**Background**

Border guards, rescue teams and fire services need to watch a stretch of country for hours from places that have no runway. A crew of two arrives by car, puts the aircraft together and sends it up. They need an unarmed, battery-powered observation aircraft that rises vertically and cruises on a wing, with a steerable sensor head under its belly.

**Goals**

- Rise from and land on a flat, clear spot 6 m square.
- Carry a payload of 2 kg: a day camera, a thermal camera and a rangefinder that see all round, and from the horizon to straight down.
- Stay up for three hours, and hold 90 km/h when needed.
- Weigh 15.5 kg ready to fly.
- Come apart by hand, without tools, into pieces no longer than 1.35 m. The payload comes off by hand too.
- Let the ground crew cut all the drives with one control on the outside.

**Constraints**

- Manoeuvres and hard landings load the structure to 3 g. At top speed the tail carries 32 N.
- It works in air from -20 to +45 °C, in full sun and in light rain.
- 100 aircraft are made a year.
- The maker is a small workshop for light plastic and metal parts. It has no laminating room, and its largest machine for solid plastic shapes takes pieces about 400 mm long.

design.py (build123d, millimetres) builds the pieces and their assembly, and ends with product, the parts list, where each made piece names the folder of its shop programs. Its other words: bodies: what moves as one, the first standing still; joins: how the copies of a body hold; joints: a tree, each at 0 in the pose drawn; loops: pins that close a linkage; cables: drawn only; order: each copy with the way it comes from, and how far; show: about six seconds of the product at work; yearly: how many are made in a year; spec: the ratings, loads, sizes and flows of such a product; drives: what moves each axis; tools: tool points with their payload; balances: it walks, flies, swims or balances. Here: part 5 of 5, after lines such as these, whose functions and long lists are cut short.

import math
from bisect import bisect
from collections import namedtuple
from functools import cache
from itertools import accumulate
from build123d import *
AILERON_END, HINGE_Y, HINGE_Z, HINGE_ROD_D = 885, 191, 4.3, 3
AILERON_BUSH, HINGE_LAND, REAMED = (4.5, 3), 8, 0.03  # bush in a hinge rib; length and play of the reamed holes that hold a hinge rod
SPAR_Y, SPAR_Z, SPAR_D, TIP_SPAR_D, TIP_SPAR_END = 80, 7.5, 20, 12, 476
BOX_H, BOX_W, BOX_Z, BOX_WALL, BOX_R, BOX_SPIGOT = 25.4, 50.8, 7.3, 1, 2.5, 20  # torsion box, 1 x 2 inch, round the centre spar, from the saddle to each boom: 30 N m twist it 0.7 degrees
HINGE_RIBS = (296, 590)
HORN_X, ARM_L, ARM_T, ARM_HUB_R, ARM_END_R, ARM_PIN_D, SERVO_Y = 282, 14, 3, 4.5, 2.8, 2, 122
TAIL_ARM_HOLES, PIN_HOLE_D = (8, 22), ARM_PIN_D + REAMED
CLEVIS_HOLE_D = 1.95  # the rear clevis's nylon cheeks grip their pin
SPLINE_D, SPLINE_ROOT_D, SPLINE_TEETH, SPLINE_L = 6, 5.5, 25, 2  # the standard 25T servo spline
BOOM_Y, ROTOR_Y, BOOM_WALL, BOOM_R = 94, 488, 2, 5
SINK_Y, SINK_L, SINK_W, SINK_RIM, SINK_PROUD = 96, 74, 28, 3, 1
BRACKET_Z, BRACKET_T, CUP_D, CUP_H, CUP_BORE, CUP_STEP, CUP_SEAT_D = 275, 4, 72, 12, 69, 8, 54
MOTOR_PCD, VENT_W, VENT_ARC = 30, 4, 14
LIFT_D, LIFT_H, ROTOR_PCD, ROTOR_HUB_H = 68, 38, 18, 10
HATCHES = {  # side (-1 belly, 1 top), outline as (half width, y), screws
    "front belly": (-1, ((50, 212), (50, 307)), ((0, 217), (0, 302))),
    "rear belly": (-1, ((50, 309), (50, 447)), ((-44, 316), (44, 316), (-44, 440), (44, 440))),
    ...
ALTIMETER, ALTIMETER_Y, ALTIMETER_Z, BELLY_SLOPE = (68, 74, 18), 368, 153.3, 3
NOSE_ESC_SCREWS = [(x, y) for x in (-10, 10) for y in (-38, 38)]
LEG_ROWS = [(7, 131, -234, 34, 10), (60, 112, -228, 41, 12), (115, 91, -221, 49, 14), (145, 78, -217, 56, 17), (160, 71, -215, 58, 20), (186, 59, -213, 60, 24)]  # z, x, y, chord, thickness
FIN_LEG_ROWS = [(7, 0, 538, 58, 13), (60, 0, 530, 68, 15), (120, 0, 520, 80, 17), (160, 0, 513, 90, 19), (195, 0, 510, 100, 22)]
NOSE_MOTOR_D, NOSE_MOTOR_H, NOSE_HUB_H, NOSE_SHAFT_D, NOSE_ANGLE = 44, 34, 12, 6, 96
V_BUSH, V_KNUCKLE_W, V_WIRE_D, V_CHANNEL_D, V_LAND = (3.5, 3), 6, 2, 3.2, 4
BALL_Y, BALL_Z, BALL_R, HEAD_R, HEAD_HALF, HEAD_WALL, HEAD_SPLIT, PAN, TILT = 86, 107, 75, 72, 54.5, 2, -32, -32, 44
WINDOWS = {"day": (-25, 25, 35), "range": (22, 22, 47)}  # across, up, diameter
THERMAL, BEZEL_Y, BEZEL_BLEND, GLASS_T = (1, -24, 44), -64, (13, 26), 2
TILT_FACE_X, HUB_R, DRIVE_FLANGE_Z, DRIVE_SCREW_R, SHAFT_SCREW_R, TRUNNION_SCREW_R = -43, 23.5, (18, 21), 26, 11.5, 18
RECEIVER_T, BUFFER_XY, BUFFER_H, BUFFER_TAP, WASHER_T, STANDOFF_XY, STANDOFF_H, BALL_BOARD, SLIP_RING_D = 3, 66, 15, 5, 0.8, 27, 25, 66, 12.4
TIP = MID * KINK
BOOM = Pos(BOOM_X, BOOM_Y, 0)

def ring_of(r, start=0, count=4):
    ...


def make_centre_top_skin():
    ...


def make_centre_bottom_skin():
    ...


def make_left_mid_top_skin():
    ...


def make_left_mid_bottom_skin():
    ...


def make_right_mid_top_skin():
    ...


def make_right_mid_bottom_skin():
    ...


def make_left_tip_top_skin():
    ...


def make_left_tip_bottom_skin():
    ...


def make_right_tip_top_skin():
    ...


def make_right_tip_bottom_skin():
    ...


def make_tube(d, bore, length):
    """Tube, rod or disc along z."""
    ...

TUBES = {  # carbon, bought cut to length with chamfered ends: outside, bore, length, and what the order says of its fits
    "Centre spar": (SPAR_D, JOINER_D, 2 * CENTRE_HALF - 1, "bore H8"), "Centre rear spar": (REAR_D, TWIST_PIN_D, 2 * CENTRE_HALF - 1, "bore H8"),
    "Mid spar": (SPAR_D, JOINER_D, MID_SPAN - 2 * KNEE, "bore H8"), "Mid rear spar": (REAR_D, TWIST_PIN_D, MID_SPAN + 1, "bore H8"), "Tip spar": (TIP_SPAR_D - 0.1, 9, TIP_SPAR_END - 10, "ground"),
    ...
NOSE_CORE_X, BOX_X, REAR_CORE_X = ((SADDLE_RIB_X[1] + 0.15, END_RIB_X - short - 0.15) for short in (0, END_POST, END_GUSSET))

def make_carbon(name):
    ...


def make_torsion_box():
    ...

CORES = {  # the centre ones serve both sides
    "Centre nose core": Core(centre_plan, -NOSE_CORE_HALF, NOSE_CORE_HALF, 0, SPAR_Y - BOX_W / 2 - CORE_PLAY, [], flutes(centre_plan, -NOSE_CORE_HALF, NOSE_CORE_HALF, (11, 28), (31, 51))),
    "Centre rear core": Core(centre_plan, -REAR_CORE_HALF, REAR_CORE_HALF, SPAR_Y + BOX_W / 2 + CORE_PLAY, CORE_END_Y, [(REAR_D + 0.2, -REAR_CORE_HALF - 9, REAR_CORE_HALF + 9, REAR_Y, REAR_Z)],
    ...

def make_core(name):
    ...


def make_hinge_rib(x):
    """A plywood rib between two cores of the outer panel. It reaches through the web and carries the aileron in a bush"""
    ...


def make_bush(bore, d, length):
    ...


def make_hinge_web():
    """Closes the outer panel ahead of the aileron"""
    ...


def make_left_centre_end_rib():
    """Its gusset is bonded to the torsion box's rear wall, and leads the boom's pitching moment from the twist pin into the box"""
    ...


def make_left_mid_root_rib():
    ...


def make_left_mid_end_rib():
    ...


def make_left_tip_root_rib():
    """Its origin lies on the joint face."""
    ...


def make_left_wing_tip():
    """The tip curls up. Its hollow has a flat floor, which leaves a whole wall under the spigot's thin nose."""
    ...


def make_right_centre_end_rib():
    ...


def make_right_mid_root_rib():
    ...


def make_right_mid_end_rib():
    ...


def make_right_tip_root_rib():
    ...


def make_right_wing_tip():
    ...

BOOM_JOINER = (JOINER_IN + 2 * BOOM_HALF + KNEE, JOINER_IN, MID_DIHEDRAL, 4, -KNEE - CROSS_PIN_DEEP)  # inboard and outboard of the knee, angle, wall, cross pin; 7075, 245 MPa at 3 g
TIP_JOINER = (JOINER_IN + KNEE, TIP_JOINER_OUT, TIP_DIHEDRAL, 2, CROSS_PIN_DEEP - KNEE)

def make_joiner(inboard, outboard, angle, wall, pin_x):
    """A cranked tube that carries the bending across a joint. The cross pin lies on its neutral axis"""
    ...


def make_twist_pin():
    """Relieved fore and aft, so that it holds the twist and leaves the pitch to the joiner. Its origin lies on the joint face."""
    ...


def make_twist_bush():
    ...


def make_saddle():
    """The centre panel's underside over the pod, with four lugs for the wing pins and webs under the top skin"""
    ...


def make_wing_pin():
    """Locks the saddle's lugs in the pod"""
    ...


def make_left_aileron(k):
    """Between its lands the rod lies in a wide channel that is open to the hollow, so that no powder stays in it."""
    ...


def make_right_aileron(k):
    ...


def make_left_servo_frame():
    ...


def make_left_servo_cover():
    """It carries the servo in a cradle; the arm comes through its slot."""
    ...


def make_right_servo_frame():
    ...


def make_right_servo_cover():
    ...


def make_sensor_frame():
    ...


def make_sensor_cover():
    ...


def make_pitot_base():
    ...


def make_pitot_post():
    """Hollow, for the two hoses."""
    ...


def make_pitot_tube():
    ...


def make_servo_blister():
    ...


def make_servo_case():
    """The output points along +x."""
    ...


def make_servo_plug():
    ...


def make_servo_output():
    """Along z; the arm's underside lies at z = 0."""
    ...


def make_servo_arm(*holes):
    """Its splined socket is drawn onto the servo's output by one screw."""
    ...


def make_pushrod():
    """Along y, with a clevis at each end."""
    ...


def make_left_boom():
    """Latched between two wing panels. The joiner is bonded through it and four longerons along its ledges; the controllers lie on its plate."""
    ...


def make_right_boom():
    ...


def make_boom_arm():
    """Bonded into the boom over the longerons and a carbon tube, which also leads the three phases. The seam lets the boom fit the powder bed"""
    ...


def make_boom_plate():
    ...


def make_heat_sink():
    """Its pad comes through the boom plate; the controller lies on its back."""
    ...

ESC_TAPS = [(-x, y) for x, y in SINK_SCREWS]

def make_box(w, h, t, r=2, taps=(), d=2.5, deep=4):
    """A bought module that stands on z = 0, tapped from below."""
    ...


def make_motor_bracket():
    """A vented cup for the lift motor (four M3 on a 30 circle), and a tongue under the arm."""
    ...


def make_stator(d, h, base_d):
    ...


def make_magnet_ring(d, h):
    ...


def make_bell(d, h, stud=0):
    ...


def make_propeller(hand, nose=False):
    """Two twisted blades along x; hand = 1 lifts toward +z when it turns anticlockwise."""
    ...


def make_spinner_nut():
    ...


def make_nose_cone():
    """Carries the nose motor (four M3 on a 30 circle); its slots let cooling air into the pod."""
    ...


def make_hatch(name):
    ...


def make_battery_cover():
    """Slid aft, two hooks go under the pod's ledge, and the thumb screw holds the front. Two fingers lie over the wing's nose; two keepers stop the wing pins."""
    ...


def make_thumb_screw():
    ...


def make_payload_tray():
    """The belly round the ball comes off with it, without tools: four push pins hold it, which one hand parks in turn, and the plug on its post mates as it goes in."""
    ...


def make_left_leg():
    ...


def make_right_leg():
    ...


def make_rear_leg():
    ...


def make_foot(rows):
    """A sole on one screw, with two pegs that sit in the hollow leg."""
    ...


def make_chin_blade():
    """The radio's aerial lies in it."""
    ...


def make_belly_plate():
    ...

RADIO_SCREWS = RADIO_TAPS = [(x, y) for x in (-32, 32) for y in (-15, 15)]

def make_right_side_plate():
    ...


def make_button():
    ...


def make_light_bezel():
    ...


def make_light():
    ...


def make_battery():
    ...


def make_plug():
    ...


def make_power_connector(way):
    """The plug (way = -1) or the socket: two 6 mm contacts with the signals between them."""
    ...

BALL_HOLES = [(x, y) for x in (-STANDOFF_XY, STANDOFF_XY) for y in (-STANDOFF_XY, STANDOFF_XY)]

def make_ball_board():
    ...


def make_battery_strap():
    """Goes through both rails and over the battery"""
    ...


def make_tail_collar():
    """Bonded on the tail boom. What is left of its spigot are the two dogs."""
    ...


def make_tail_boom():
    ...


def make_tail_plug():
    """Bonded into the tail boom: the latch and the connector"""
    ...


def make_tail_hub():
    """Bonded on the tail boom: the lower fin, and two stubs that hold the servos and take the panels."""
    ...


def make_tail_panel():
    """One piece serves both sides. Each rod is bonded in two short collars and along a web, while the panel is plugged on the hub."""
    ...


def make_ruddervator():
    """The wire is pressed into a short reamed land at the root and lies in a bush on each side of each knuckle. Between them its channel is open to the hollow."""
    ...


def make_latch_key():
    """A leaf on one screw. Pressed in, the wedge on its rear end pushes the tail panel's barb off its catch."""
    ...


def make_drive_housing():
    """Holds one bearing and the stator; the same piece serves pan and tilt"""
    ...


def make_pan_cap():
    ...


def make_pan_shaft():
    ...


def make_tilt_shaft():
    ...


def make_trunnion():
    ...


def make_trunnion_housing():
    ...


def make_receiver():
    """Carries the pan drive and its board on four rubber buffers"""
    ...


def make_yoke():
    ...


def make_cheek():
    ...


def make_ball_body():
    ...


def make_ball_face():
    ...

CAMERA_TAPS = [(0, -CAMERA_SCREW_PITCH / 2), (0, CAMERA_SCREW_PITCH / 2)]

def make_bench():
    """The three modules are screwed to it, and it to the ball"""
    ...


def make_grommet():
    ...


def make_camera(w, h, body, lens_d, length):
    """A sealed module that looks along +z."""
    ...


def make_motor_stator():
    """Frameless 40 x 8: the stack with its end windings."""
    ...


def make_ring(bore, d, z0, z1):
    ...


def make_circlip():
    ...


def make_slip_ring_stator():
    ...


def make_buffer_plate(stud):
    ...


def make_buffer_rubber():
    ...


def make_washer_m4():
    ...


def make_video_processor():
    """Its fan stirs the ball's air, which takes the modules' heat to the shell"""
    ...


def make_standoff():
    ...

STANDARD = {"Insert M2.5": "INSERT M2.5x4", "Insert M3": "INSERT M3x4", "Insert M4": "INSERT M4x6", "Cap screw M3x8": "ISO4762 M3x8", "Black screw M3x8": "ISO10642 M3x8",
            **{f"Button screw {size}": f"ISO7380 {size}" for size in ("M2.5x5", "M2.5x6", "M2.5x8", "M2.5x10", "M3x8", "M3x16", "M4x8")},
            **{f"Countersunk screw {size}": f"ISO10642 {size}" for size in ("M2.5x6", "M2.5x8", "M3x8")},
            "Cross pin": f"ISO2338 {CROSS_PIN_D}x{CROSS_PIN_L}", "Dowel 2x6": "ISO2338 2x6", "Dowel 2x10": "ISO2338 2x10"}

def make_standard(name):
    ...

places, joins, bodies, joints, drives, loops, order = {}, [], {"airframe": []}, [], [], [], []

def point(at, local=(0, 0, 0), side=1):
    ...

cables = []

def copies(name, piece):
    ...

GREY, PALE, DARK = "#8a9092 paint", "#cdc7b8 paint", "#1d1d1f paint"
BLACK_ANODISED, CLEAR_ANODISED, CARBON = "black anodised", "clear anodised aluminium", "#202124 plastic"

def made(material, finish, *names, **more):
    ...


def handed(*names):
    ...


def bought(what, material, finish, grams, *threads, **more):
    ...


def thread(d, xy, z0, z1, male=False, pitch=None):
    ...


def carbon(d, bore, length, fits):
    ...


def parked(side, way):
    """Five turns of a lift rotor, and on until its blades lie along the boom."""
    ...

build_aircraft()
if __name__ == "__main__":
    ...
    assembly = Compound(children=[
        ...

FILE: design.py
        *copies("Button screw M2.5x5", make_standard(STANDARD["Button screw M2.5x5"])),  # Button screw M2.5x5
        *copies("Right side plate", make_right_side_plate()),  # Right side plate
        *copies("Enable button", make_button()),  # Enable button
        *copies("Front belly hatch", make_hatch("front belly")),  # Front belly hatch
        *copies("Rear belly hatch", make_hatch("rear belly")),  # Rear belly hatch
        *copies("Radar altimeter", make_box(*ALTIMETER)),  # Radar altimeter
        *copies("Avionics hatch", make_hatch("avionics")),  # Avionics hatch
        *copies("Service hatch", make_hatch("service")),  # Service hatch
        *copies("Radome hatch", make_hatch("radome")),  # Radome hatch
        *copies("Nose cone", make_nose_cone()),  # Nose cone
        *copies("Nose motor stator", make_stator(NOSE_MOTOR_D, NOSE_MOTOR_H, NOSE_MOTOR_D)),  # Nose motor stator
        *copies("Nose motor magnet ring", make_magnet_ring(NOSE_MOTOR_D, NOSE_MOTOR_H)),  # Nose motor magnet ring
        *copies("Nose motor bell", make_bell(NOSE_MOTOR_D, NOSE_MOTOR_H, 22)),  # Nose motor bell
        *copies("Cap screw M3x8", make_standard(STANDARD["Cap screw M3x8"])),  # Cap screw M3x8
        *copies("Nose propeller", make_propeller(1, nose=True)),  # Nose propeller
        *copies("Spinner nut", make_spinner_nut()),  # Spinner nut
        *copies("Belly plate", make_belly_plate()),  # Belly plate
        *copies("Nose controller", make_box(36, 92, 15, taps=NOSE_ESC_SCREWS)),  # Nose controller
        *copies("Chin blade", make_chin_blade()),  # Chin blade
        *copies("Aerial", make_tube(2.4, 0, 36)),  # Aerial
        *copies("Light bezel", make_light_bezel()),  # Light bezel
        *copies("Left light", make_light()),  # Left light
        *copies("Left leg", make_left_leg()),  # Left leg
        *copies("Button screw M3x8", make_standard(STANDARD["Button screw M3x8"])),  # Button screw M3x8
        *copies("Front foot", make_foot(LEG_ROWS)),  # Front foot
        *copies("Right light", make_light()),  # Right light
        *copies("Right leg", make_right_leg()),  # Right leg
        *copies("Rear leg", make_rear_leg()),  # Rear leg
        *copies("Rear foot", make_foot(FIN_LEG_ROWS)),  # Rear foot
        *copies("Receiver", make_receiver()),  # Receiver
        *copies("Drive housing", make_drive_housing()),  # Drive housing
        *copies("Bearing outer ring", make_ring(20.3, 26, 0, 5)),  # Bearing outer ring
        *copies("Bearing inner ring", make_ring(17, 19.9, 0, 5)),  # Bearing inner ring
        *copies("Ball motor stator", make_motor_stator()),  # Ball motor stator
        *copies("Pan shaft", make_pan_shaft()),  # Pan shaft
        *copies("Ball motor rotor", make_ring(17, 24.7, -2, 10)),  # Ball motor rotor
        *copies("Pan cap", make_pan_cap()),  # Pan cap
        *copies("Circlip", make_circlip()),  # Circlip
        *copies("Encoder ring", make_ring(17, 25, 0, 3)),  # Encoder ring
        *copies("Encoder reader", make_box(6, 10, 5, 1)),  # Encoder reader
        *copies("Button screw M2.5x10", make_standard(STANDARD["Button screw M2.5x10"])),  # Button screw M2.5x10
        *copies("Standoff", make_standoff()),  # Standoff
        *copies("Ball board", make_ball_board()),  # Ball board
        *copies("Slip ring stator", make_slip_ring_stator()),  # Slip ring stator

        *copies("Slip ring rotor", make_ring(5, 12.9, -25, -17.1)),  # Slip ring rotor
        *copies("Yoke", make_yoke()),  # Yoke
        *copies("Button screw M2.5x8", make_standard(STANDARD["Button screw M2.5x8"])),  # Button screw M2.5x8
        *copies("Ball body", make_ball_body()),  # Ball body
        *copies("Video processor", make_video_processor()),  # Video processor
        *copies("Tilt shaft", make_tilt_shaft()),  # Tilt shaft
        *copies("Trunnion", make_trunnion()),  # Trunnion
        *copies("Trunnion housing", make_trunnion_housing()),  # Trunnion housing
        *copies("Camera bench", make_bench()),  # Camera bench
        *copies("Grommet", make_grommet()),  # Grommet
        *copies("Day camera", make_camera(28, 30, 50, 24, 68)),  # Day camera
        *copies("Rangefinder", make_camera(38, 38, 40, 36, 64)),  # Rangefinder
        *copies("Thermal camera", make_camera(42, 42, 46, 40, 81)),  # Thermal camera
        *copies("Ball face", make_ball_face()),  # Ball face
        *copies("Day window", make_tube(WINDOWS["day"][2], 0, GLASS_T)),  # Day window
        *copies("Range window", make_tube(WINDOWS["range"][2], 0, GLASS_T)),  # Range window
        *copies("Thermal window", make_tube(THERMAL[2], 0, GLASS_T)),  # Thermal window
        *copies("Cheek", make_cheek()),  # Cheek
        *copies("Payload tray", make_payload_tray()),  # Payload tray
        *copies("Buffer lower plate", make_buffer_plate(True)),  # Buffer lower plate
        *copies("Buffer rubber", make_buffer_rubber()),  # Buffer rubber
        *copies("Buffer upper plate", make_buffer_plate(False)),  # Buffer upper plate
        *copies("Washer M4", make_washer_m4()),  # Washer M4
        *copies("Button screw M4x8", make_standard(STANDARD["Button screw M4x8"])),  # Button screw M4x8
        *copies("Tail boom", make_tail_boom()),  # Tail boom
        *copies("Tail collar", make_tail_collar()),  # Tail collar
        *copies("Tail plug", make_tail_plug()),  # Tail plug
        *copies("Joint plug", make_plug()),  # Joint plug
        *copies("Tail hub", make_tail_hub()),  # Tail hub
        *copies("Servo case", make_servo_case()),  # Servo case
        *copies("Servo plug", make_servo_plug()),  # Servo plug
        *copies("Servo output", make_servo_output()),  # Servo output
        *copies("Tail servo arm", make_servo_arm(*TAIL_ARM_HOLES)),  # Tail servo arm
        *copies("Dowel 2x10", make_standard(STANDARD["Dowel 2x10"])),  # Dowel 2x10
        *copies("Latch key", make_latch_key()),  # Latch key
        *copies("Tail panel", make_tail_panel()),  # Tail panel
        *copies("Tail rod", make_carbon("Tail rod")),  # Tail rod
        *copies("Tail bush", make_bush(V_WIRE_D, *V_BUSH)),  # Tail bush
        *copies("Ruddervator", make_ruddervator()),  # Ruddervator
        *copies("Hinge wire", make_carbon("Hinge wire")),  # Hinge wire
        *copies("Saddle", make_saddle()),  # Saddle
        *copies("Centre spar", make_carbon("Centre spar")),  # Centre spar
        *copies("Centre rear spar", make_carbon("Centre rear spar")),  # Centre rear spar
        *copies("Power plug", make_power_connector(-1)),  # Power plug
        *copies("Torsion box", make_torsion_box()),  # Torsion box
        *copies("Left centre end rib", make_left_centre_end_rib()),  # Left centre end rib
        *copies("Twist pin", make_twist_pin()),  # Twist pin
        *copies("Centre nose core", make_core("Centre nose core")),  # Centre nose core
        *copies("Centre rear core", make_core("Centre rear core")),  # Centre rear core
        *copies("Centre bottom skin", make_centre_bottom_skin()),  # Centre bottom skin
        *copies("Right centre end rib", make_right_centre_end_rib()),  # Right centre end rib
        *copies("Centre top skin", make_centre_top_skin()),  # Centre top skin
        *copies("Wing pin", make_wing_pin()),  # Wing pin
        *copies("Left boom", make_left_boom()),  # Left boom
        *copies("Boom joiner", make_joiner(*BOOM_JOINER)),  # Boom joiner
        *copies("Cross pin", make_standard(STANDARD["Cross pin"])),  # Cross pin
        *copies("Longeron", make_carbon("Longeron")),  # Longeron
        *copies("Twist bush", make_twist_bush()),  # Twist bush
        *copies("Boom plate", make_boom_plate()),  # Boom plate
        *copies("Heat sink", make_heat_sink()),  # Heat sink
        *copies("Lift controller", make_box(SINK_W, 68, 9, taps=ESC_TAPS, deep=5)),  # Lift controller
        *copies("Countersunk screw M2.5x8", make_standard(STANDARD["Countersunk screw M2.5x8"])),  # Countersunk screw M2.5x8
        *copies("Boom arm", make_boom_arm()),  # Boom arm
        *copies("Arm tube", make_carbon("Arm tube")),  # Arm tube
        *copies("Motor bracket", make_motor_bracket()),  # Motor bracket
        *copies("Countersunk screw M3x8", make_standard(STANDARD["Countersunk screw M3x8"])),  # Countersunk screw M3x8
        *copies("Lift motor stator", make_stator(LIFT_D, LIFT_H, 50)),  # Lift motor stator
        *copies("Lift motor magnet ring", make_magnet_ring(LIFT_D, LIFT_H)),  # Lift motor magnet ring
        *copies("Lift motor bell", make_bell(LIFT_D, LIFT_H)),  # Lift motor bell
        *copies("Black screw M3x8", make_standard(STANDARD["Black screw M3x8"])),  # Black screw M3x8
        *copies("Clockwise rotor", make_propeller(-1)),  # Clockwise rotor
        *copies("Button screw M3x16", make_standard(STANDARD["Button screw M3x16"])),  # Button screw M3x16
        *copies("Anticlockwise rotor", make_propeller(1)),  # Anticlockwise rotor
        *copies("Left mid root rib", make_left_mid_root_rib()),  # Left mid root rib
        *copies("Mid spar", make_carbon("Mid spar")),  # Mid spar
        *copies("Mid rear spar", make_carbon("Mid rear spar")),  # Mid rear spar
        *copies("Left mid end rib", make_left_mid_end_rib()),  # Left mid end rib
        *copies("Left mid bottom skin", make_left_mid_bottom_skin()),  # Left mid bottom skin
        *copies("Left mid core", make_core("Left mid core")),  # Left mid core
        *copies("Left mid top skin", make_left_mid_top_skin()),  # Left mid top skin
        *copies("Left tip root rib", make_left_tip_root_rib()),  # Left tip root rib
        *copies("Tip joiner", make_joiner(*TIP_JOINER)),  # Tip joiner
        *copies("Tip spar", make_carbon("Tip spar")),  # Tip spar
        *copies("Hinge rib 1", make_hinge_rib(HINGE_RIBS[0])),  # Hinge rib 1
        *copies("Tip rear spar", make_carbon("Tip rear spar")),  # Tip rear spar
        *copies("Hinge rib 2", make_hinge_rib(HINGE_RIBS[1])),  # Hinge rib 2
        *copies("Aileron bush", make_bush(HINGE_ROD_D, *AILERON_BUSH)),  # Aileron bush
        *copies("Hinge web", make_hinge_web()),  # Hinge web
        *copies("Left tip bottom skin", make_left_tip_bottom_skin()),  # Left tip bottom skin
        *copies("Left servo frame", make_left_servo_frame()),  # Left servo frame
        *copies("Left wing tip", make_left_wing_tip()),  # Left wing tip
        *copies("Left tip core 1", make_core("Left tip core 1")),  # Left tip core 1
        *copies("Left tip core 2", make_core("Left tip core 2")),  # Left tip core 2
        *copies("Left tip core 3", make_core("Left tip core 3")),  # Left tip core 3
        *copies("Left tip top skin", make_left_tip_top_skin()),  # Left tip top skin
        *copies("Servo blister", make_servo_blister()),  # Servo blister
        *copies("Left aileron root", make_left_aileron(0)),  # Left aileron root
        *copies("Left aileron middle", make_left_aileron(1)),  # Left aileron middle
        *copies("Left aileron tip", make_left_aileron(2)),  # Left aileron tip
        *copies("Aileron rod", make_carbon("Aileron rod")),  # Aileron rod
        *copies("Servo arm", make_servo_arm(ARM_L)),  # Servo arm
        *copies("Left servo cover", make_left_servo_cover()),  # Left servo cover
        *copies("Pushrod", make_pushrod()),  # Pushrod
        *copies("Dowel 2x6", make_standard(STANDARD["Dowel 2x6"])),  # Dowel 2x6
        *copies("Right boom", make_right_boom()),  # Right boom
        *copies("Right mid root rib", make_right_mid_root_rib()),  # Right mid root rib
        *copies("Right mid end rib", make_right_mid_end_rib()),  # Right mid end rib
        *copies("Right mid bottom skin", make_right_mid_bottom_skin()),  # Right mid bottom skin
        *copies("Sensor frame", make_sensor_frame()),  # Sensor frame
        *copies("Right mid core", make_core("Right mid core")),  # Right mid core
        *copies("Right mid top skin", make_right_mid_top_skin()),  # Right mid top skin
        *copies("Sensor cover", make_sensor_cover()),  # Sensor cover
        *copies("Air sensor", make_box(24, 18, 9)),  # Air sensor
        *copies("Pitot base", make_pitot_base()),  # Pitot base
        *copies("Pitot post", make_pitot_post()),  # Pitot post
        *copies("Pitot tube", make_pitot_tube()),  # Pitot tube
        *copies("Right tip root rib", make_right_tip_root_rib()),  # Right tip root rib
        *copies("Right tip bottom skin", make_right_tip_bottom_skin()),  # Right tip bottom skin
        *copies("Right servo frame", make_right_servo_frame()),  # Right servo frame
        *copies("Right wing tip", make_right_wing_tip()),  # Right wing tip
        *copies("Right tip core 1", make_core("Right tip core 1")),  # Right tip core 1
        *copies("Right tip core 2", make_core("Right tip core 2")),  # Right tip core 2
        *copies("Right tip core 3", make_core("Right tip core 3")),  # Right tip core 3
        *copies("Right tip top skin", make_right_tip_top_skin()),  # Right tip top skin
        *copies("Right aileron root", make_right_aileron(0)),  # Right aileron root
        *copies("Right aileron middle", make_right_aileron(1)),  # Right aileron middle
        *copies("Right aileron tip", make_right_aileron(2)),  # Right aileron tip
        *copies("Right servo cover", make_right_servo_cover()),  # Right servo cover
        *copies("Battery", make_battery()),  # Battery
        *copies("Battery strap", make_battery_strap()),  # Battery strap
        *copies("Battery cover", make_battery_cover()),  # Battery cover
        *copies("Thumb screw", make_thumb_screw()),  # Thumb screw
    ])

LIFT_MOTOR = "brushless outrunner motor 6012, 220 KV, 50 V, 55 A, with rotor position sensor"
NOSE_MOTOR = "brushless outrunner motor 3520, 220 KV, 50 V, 30 A, M6 shaft, with rotor position sensor"
SERVO = "wing servo 10 mm, 8.4 V, metal gears, 0.9 N m, magnetic sensor, 25T spline 6 mm, CAN with switchable terminator, plug-in lead"
PUSH_PIN = "push-and-turn latch pin 6 mm, neck 3, travel 2.5, with rest position at a quarter turn, smooth body 9 x 14, stainless, spring 6 to 9 N"
JOINT = "keyed, 13 mm, 8 floating contacts of 5 A"
POWER_JOINT = "keyed, 34 x 13, 2 x 120 A and 8 signals of 5 A, floating contacts"
BALL_MOTOR = "frameless torque motor 40 x 8, bore 17, 0.1 N m, 0.28 N m peak, 24 V"
SLIP_RING = "capsule slip ring 12.4 mm, 18 ways, 2 A"
BUFFER = "vibration isolator 15 x 15, M4 stud and M4 socket"
MOTOR_THREADS = [thread(3, xy, 0, 5) for xy in ring_of(MOTOR_PCD / 2, 45)]
product = {
    "name": "VTOL fixed-wing observation aircraft",
    "yearly": 100,
    "pieces": {
        **made("ASA", GREY, "Centre top skin", "Centre bottom skin", *handed("mid top skin", "mid bottom skin", "tip top skin", "tip bottom skin")),
        **made("foam", "#b8d0dc plastic", *CORES),
        **made("plywood", "plywood", "Hinge web", "Hinge rib 1", "Hinge rib 2"),
        **made("PA12", GREY, "Pod nose", "Pod middle", "Pod tail", "Battery cover", "Payload tray", *[f"{name.capitalize()} hatch" for name in HATCHES], "Rear leg", "Light bezel", "Boom arm",
               "Tail hub", "Tail panel", "Ruddervator", "Servo blister", "Yoke", "Cheek", "Ball body",
               *handed("leg", "boom", "centre end rib", "mid root rib", "wing tip", "aileron root", "aileron middle", "aileron tip", "servo cover")),
        **made("PA12", GREY, "Ball face", inside=DARK),
        **made("PA12", PALE, "Sensor cover", "Pitot base", *handed("mid end rib", "tip root rib")),
        **made("PA12", "black plastic", "Saddle", "Front foot", "Rear foot", "Chin blade", "Pitot post", "Latch key", "Tail plug", "Avionics tray", "Sensor frame", *handed("servo frame")),
        **made("aluminium 6061-T6", CLEAR_ANODISED, "Motor bracket", "Heat sink", "Nose cone", "Tail collar", "Tail sleeve", "Tip joiner"),
        **made("aluminium 7075-T6", CLEAR_ANODISED, "Boom joiner"),
        **made("aluminium 6061-T6", BLACK_ANODISED, "Boom plate", "Belly plate", *handed("side plate"), "Camera bench", "Drive housing", "Pan cap", "Trunnion housing", "Trunnion"),
        **made("aluminium 6061-T6", BLACK_ANODISED, "Receiver", threads=[thread(d, xy, 0, RECEIVER_T) for d, points in ((2.5, ring_of(DRIVE_SCREW_R)), (3, BALL_HOLES)) for xy in points]),
        **made("aluminium 6061-T6", BLACK_ANODISED, "Pan shaft", "Tilt shaft"),
        **made("stainless steel 304", "stainless steel", "Wing pin"),
        **made("FR4", "green", "Power board", "Autopilot board", "Ball board"),
        **{name: carbon(*size) for name, size in TUBES.items()},
        "Tail boom": {**carbon(*TUBES["Tail boom"]), "finish": GREY},
        "Torsion box": bought(f"braided carbon tube {BOX_W} x {BOX_H} x {BOX_WALL}, fibres at 45 degrees, {BOX_X[1] - BOX_X[0]:.1f} long", "carbon fibre", CARBON, 94.7),
        "Twist pin": bought("diamond locating pin 6 e8 x 20, hardened", "stainless steel 420", "stainless steel", 4),
        "Twist bush": bought("slotted locating bush 10 x 8, slot 6 x 7.5, two flats, hardened", "stainless steel 420", "stainless steel", 2.4),
        "Aileron bush": bought("nylon plain bush 3 x 4.5 x 3", "PA6", "white plastic", 0.03),
        "Tail bush": bought("nylon plain bush 2 x 3.5 x 3", "PA6", "white plastic", 0.02),
        "Lift motor stator": bought(LIFT_MOTOR, "copper on silicon steel", "copper", 165, *MOTOR_THREADS),
        "Lift motor magnet ring": bought(LIFT_MOTOR, "steel and magnets", "blackened steel", 75),
        "Lift motor bell": bought(LIFT_MOTOR, "aluminium", "aluminium", 45, *[thread(3, xy, LIFT_H, LIFT_H - 7) for xy in ring_of(ROTOR_PCD / 2)]),
        "Nose motor stator": bought(NOSE_MOTOR, "copper on silicon steel", "copper", 115, *MOTOR_THREADS),
        "Nose motor magnet ring": bought(NOSE_MOTOR, "steel and magnets", "blackened steel", 55),
        "Nose motor bell": bought(NOSE_MOTOR, "aluminium", BLACK_ANODISED, 35, thread(6, (0, 0), NOSE_MOTOR_H + 22, NOSE_MOTOR_H + 8, True)),
        "Anticlockwise rotor": bought("carbon propeller 21 x 6.3 inch, anticlockwise", "carbon fibre", CARBON, 40),
        "Clockwise rotor": bought("carbon propeller 21 x 6.3 inch, clockwise", "carbon fibre", CARBON, 40),
        "Nose propeller": bought("composite propeller 17 x 10 inch", "glass-filled nylon", "#c9ccd0 plastic", 36),
        "Spinner nut": bought("spinner nut M6", "aluminium", "aluminium", 8, thread(6, (0, 0), 0, 12)),
        "Lift controller": bought("brushless speed controller 50 V, 60 A, isolated CAN and PWM, with propeller parking", "circuit board in aluminium", BLACK_ANODISED, 45, *[thread(2.5, xy, 0, 5) for xy in ESC_TAPS]),
        "Nose controller": bought("brushless speed controller 50 V, 40 A, isolated CAN with switchable terminator, with propeller parking and heat sink", "circuit board in aluminium", DARK, 70, *[thread(2.5, xy, 0, 4) for xy in NOSE_ESC_SCREWS]),
        "Servo case": bought(SERVO, "aluminium", "#8c1c1c paint", 21),
        "Servo output": bought(SERVO, "steel", "steel", 1.6, thread(2.5, (0, 0), SPLINE_L, -4)),
        "Servo plug": bought(SERVO, "nylon and brass", "black plastic", 0.5),
        "Servo arm": bought("aluminium servo arm, 25T spline 6 mm, 2 mm hole at 14", "aluminium", CLEAR_ANODISED, 1),
        "Tail servo arm": bought("aluminium servo arm, 25T spline 6 mm, 2 mm holes at 8 and 22", "aluminium", CLEAR_ANODISED, 1.5),
        "Pushrod": bought(f"pushrod 69 mm with two clevises, holes {PIN_HOLE_D:g} and {CLEVIS_HOLE_D}", "steel and nylon", "black plastic", 3),
        "Battery": bought("lithium-ion battery pack 12S, 44 V, 25 Ah, 250 A peak, with protection board, fuse and thermistor", "cells in a case", "#2b3440 plastic", 5000),
        "Battery strap": bought("hook-and-loop strap 25 x 600", "nylon webbing", "black webbing", 12, flexible=True),
        "Battery socket": bought("blind-mate battery connector, keyed, anti-spark, floating 1 mm each way, 150 A, 250 A for a minute", "nylon and brass", "yellow plastic", 32),
        "Joint plug": bought(f"blind-mate plug, {JOINT}", "nylon and brass", "black plastic", 4),
        "Joint socket": bought(f"blind-mate socket, {JOINT}", "nylon and brass", "black plastic", 3),
        "Power plug": bought(f"blind-mate plug, {POWER_JOINT}", "nylon and brass", "black plastic", 19),
        "Power socket": bought(f"blind-mate socket, {POWER_JOINT}", "nylon and brass", "black plastic", 14),
        "Push pin case": bought(PUSH_PIN, "stainless steel 304", "stainless steel", 4),
        "Push pin": bought(PUSH_PIN, "stainless steel 304", "stainless steel", 3.5),
        "Radio": bought("data radio module 2.4 GHz, 9 to 30 V, 8 W", "aluminium", "aluminium", 95, *[thread(2.5, xy, 0, 4) for xy in RADIO_TAPS]),
        "Aerial": bought("whip aerial 2.4 GHz", "copper", "black plastic", 0.9),
        "Satellite receiver": bought("satellite receiver with compass and patch aerial, 5 V", "circuit board in a case", "white plastic", 35),
        "Radar altimeter": bought("radar altimeter 24 GHz, 5 V", "circuit board in a case", "#111114 plastic", 85),
        "Air sensor": bought("differential pressure sensor module, 5 to 12 V, CAN", "circuit board", "green plastic", 6),
        "Pitot tube": bought("pitot-static tube 7 mm, drained", "aluminium", "aluminium", 12),
        "Left light": bought("LED navigation light 10 mm, red, 5 V 0.2 W", "plastic", "#e03028 plastic", 2),
        "Right light": bought("LED navigation light 10 mm, green, 5 V 0.2 W", "plastic", "#30e090 plastic", 2),
        "Enable button": bought("panel push button 12 mm, latching, flush, 2 A", "stainless steel 304", "stainless steel", 6),
        "Gel damper": bought("self-adhesive gel damper 10 x 8", "silicone", "#4a78c8 rubber", 0.8),
        "Thumb screw": bought("wing thumb screw M4 x 12", "aluminium", "aluminium", 5, thread(4, (0, 0), 0, -12, True)),
        "Ball motor stator": bought(BALL_MOTOR, "copper on silicon steel", "copper", 60),
        "Ball motor rotor": bought(BALL_MOTOR, "steel ring with neodymium magnets", "nickel", 22.4),
        "Bearing inner ring": {"bought": "BEARING 6803"},
        "Bearing outer ring": {"bought": "BEARING 6803"},
        "Circlip": bought("shaft circlip DIN 471 17 x 1, groove 16.2 x 1.1", "spring steel", "blackened spring steel", 0.8, flexible=True),
        "Encoder ring": bought("magnetic encoder ring 25, bore 17, absolute", "steel", "blackened steel", 5),
        "Encoder reader": bought("magnetic encoder reader, absolute 18 bit, 5 V, 3.3 V signals", "circuit board", "green plastic", 1),
        "Slip ring stator": bought(SLIP_RING, "plastic", "black plastic", 8),
        "Slip ring rotor": bought(SLIP_RING, "plastic", "black plastic", 3),
        "Standoff": bought("brass spacer M3 x 25, with stud", "brass", "brass", 5.4, thread(3, (0, 0), 0, -6, True), thread(3, (0, 0), STANDOFF_H, STANDOFF_H - 8)),
        "Buffer lower plate": bought(BUFFER, "zinc steel", "zinc steel", 2.9, thread(4, (0, 0), 0, -10, True)),
        "Buffer rubber": bought(BUFFER, "rubber, 40 shore a", "black rubber", 2.3),
        "Buffer upper plate": bought(BUFFER, "zinc steel", "zinc steel", 2.4, thread(4, (0, 0), 0, BUFFER_TAP)),
        "Washer M4": {"bought": "ISO7089 M4", "finish": "stainless steel"},
        "Day camera": bought("zoom camera module, 12 V 3 W", "aluminium and glass", "#d89a2a plastic", 120, *[thread(2.5, xy, 0, 4) for xy in CAMERA_TAPS]),
        "Rangefinder": bought("eye-safe rangefinder module, 12 V 2 W", "aluminium and glass", BLACK_ANODISED, 150, *[thread(2.5, xy, 0, 4) for xy in CAMERA_TAPS]),
        "Thermal camera": bought("thermal camera module with lens, 12 V 4 W", "aluminium and germanium", BLACK_ANODISED, 290, *[thread(2.5, xy, 0, 4) for xy in CAMERA_TAPS]),
        "Grommet": bought("cable grommet for a 9 mm hole", "rubber", "black rubber", 0.3),
        "Video processor": bought("video processor module with inertial unit, terminated CAN and fan, 24 V in, 12 V out, 6 W", "circuit board in aluminium", "aluminium", 70),
        "Day window": bought("glass window 35 x 2", "glass", "clear", 5),
        "Range window": bought("filter glass window 47 x 2", "glass", "#14161c plastic", 9),
        "Thermal window": bought("coated germanium window 44 x 2", "germanium", "#d9908c plastic", 16),
        **{name: {"bought": size, **({"finish": "blackened steel"} if "Black" in name else {} if "Insert" in name else {"finish": "stainless steel"})} for name, size in STANDARD.items()},
    },
    "bodies": bodies,
    # Servos and the enable button are bedded in a silicone that lets go for a change, and so is the ball's face, against the rain; "glue" on rings, bearings and dowels is retaining compound
    "joins": joins,
    "joints": joints,
    "loops": loops,
    "drives": drives,
    "tools": [{"on": "Receiver-1", "at": [0, BALL_Y, BALL_Z], "payload_kg": 2}],
    # Rails, all from the power board:
    #   44 V, 55 A in hover, 215 A with every drive at its peak on a 38 V pack; built for the motors' ratings, 250 A (4 AWG), 110 A a side (8 AWG) and 55 A a controller (12 AWG), all in PTFE.
    #     It goes through the drive switch to four lift controllers (heavy pair through saddle plug, wing and boom socket) and the nose controller.
    #     The enable button works the switch's gate driver, which has its own 12 V from the battery: open, it cuts all five drives within 25 ms, in one sharp edge, and leaves the rails below alive.
    #     The switch lies in the return, so the controllers' inputs are isolated. Each controller drives its motor by three phase leads and reads its rotor's position:
    #     the lift blades park along the booms, and the nose blades park level before every vertical take-off and landing.
    #   8.4 V, 5 A, twice: one for the left aileron and right ruddervator, one for the right aileron, left ruddervator and air sensor. A servo stalls at 2 A and has its own 3 A fuse.
    #   24 V, 3 A: the radio and the payload, each on a fuse. The ball board drives the pan and tilt motors, reads both encoders and feeds the video processor through the slip ring; the processor feeds the three modules.
    #   5 V, 3 A: autopilot, satellite receiver and radar altimeter; both lights and the nose controller's input on a fuse.
    # Signals, all from the autopilot:
    #   CAN 1 is one line from wing tip to wing tip, terminated in the two aileron servos, with the lift controllers and the air sensor on it. Each lift controller has a PWM line as a second way.
    #   CAN 2 is one line from the nose controller to the tail servos, terminated at both ends. The payload has a serial line of its own, and its own CAN between ball board and video processor.
    "cables": cables,
    "balances": True,
    "order": order,
    "show": [
        {"move": {"nose propeller": 180 - NOSE_ANGLE, "pan": 120, "tilt": -50, "left aileron servo": 18, "right aileron servo": 18, "left ruddervator": 22, "right ruddervator": 22}, "seconds": 1.5},
        {"move": {"left front rotor": parked(1, -1), "left rear rotor": parked(1, 1), "right front rotor": parked(-1, -1), "right rear rotor": parked(-1, 1), "pan": -60, "tilt": 45,
                  "left aileron servo": -18, "right aileron servo": -18, "left ruddervator": -22, "right ruddervator": -22}, "seconds": 2.5, "steady": True},
        {"move": {"nose propeller": 2340 - NOSE_ANGLE, "pan": 0, "tilt": 0, "left aileron servo": 0, "right aileron servo": 0, "left ruddervator": 0, "right ruddervator": 0}, "seconds": 2, "steady": True},
    ],
    "spec": {"size": [4760, 2335, 436], "grams": 15500, "volts": 44, "loads": [  # a rotor's full thrust; at 3 g an outer panel's lift, a leg's share of a landing, and the battery; the tail's lift at top speed
        {"on": "Motor bracket-1", "newtons": 74, "way": [0, 0, 1], "at": point(BOOM, (0, -ROTOR_Y, BRACKET_Z + BRACKET_T))},
        {"on": "Tip spar-1", "newtons": 72, "way": [0, 0, 1], "at": point(TIP, (400, SPAR_Y, SPAR_Z))},
        {"on": "Left leg-1", "newtons": 140, "way": [0, 0, 1], "at": [*LEG_ROWS[0][1:3], LEG_ROWS[0][0]]},
        {"on": "Battery-1", "newtons": 147, "way": [0, 0, -1]},
        {"on": "Tail hub-1", "newtons": 32, "way": [0, 0, -1]}]},
}
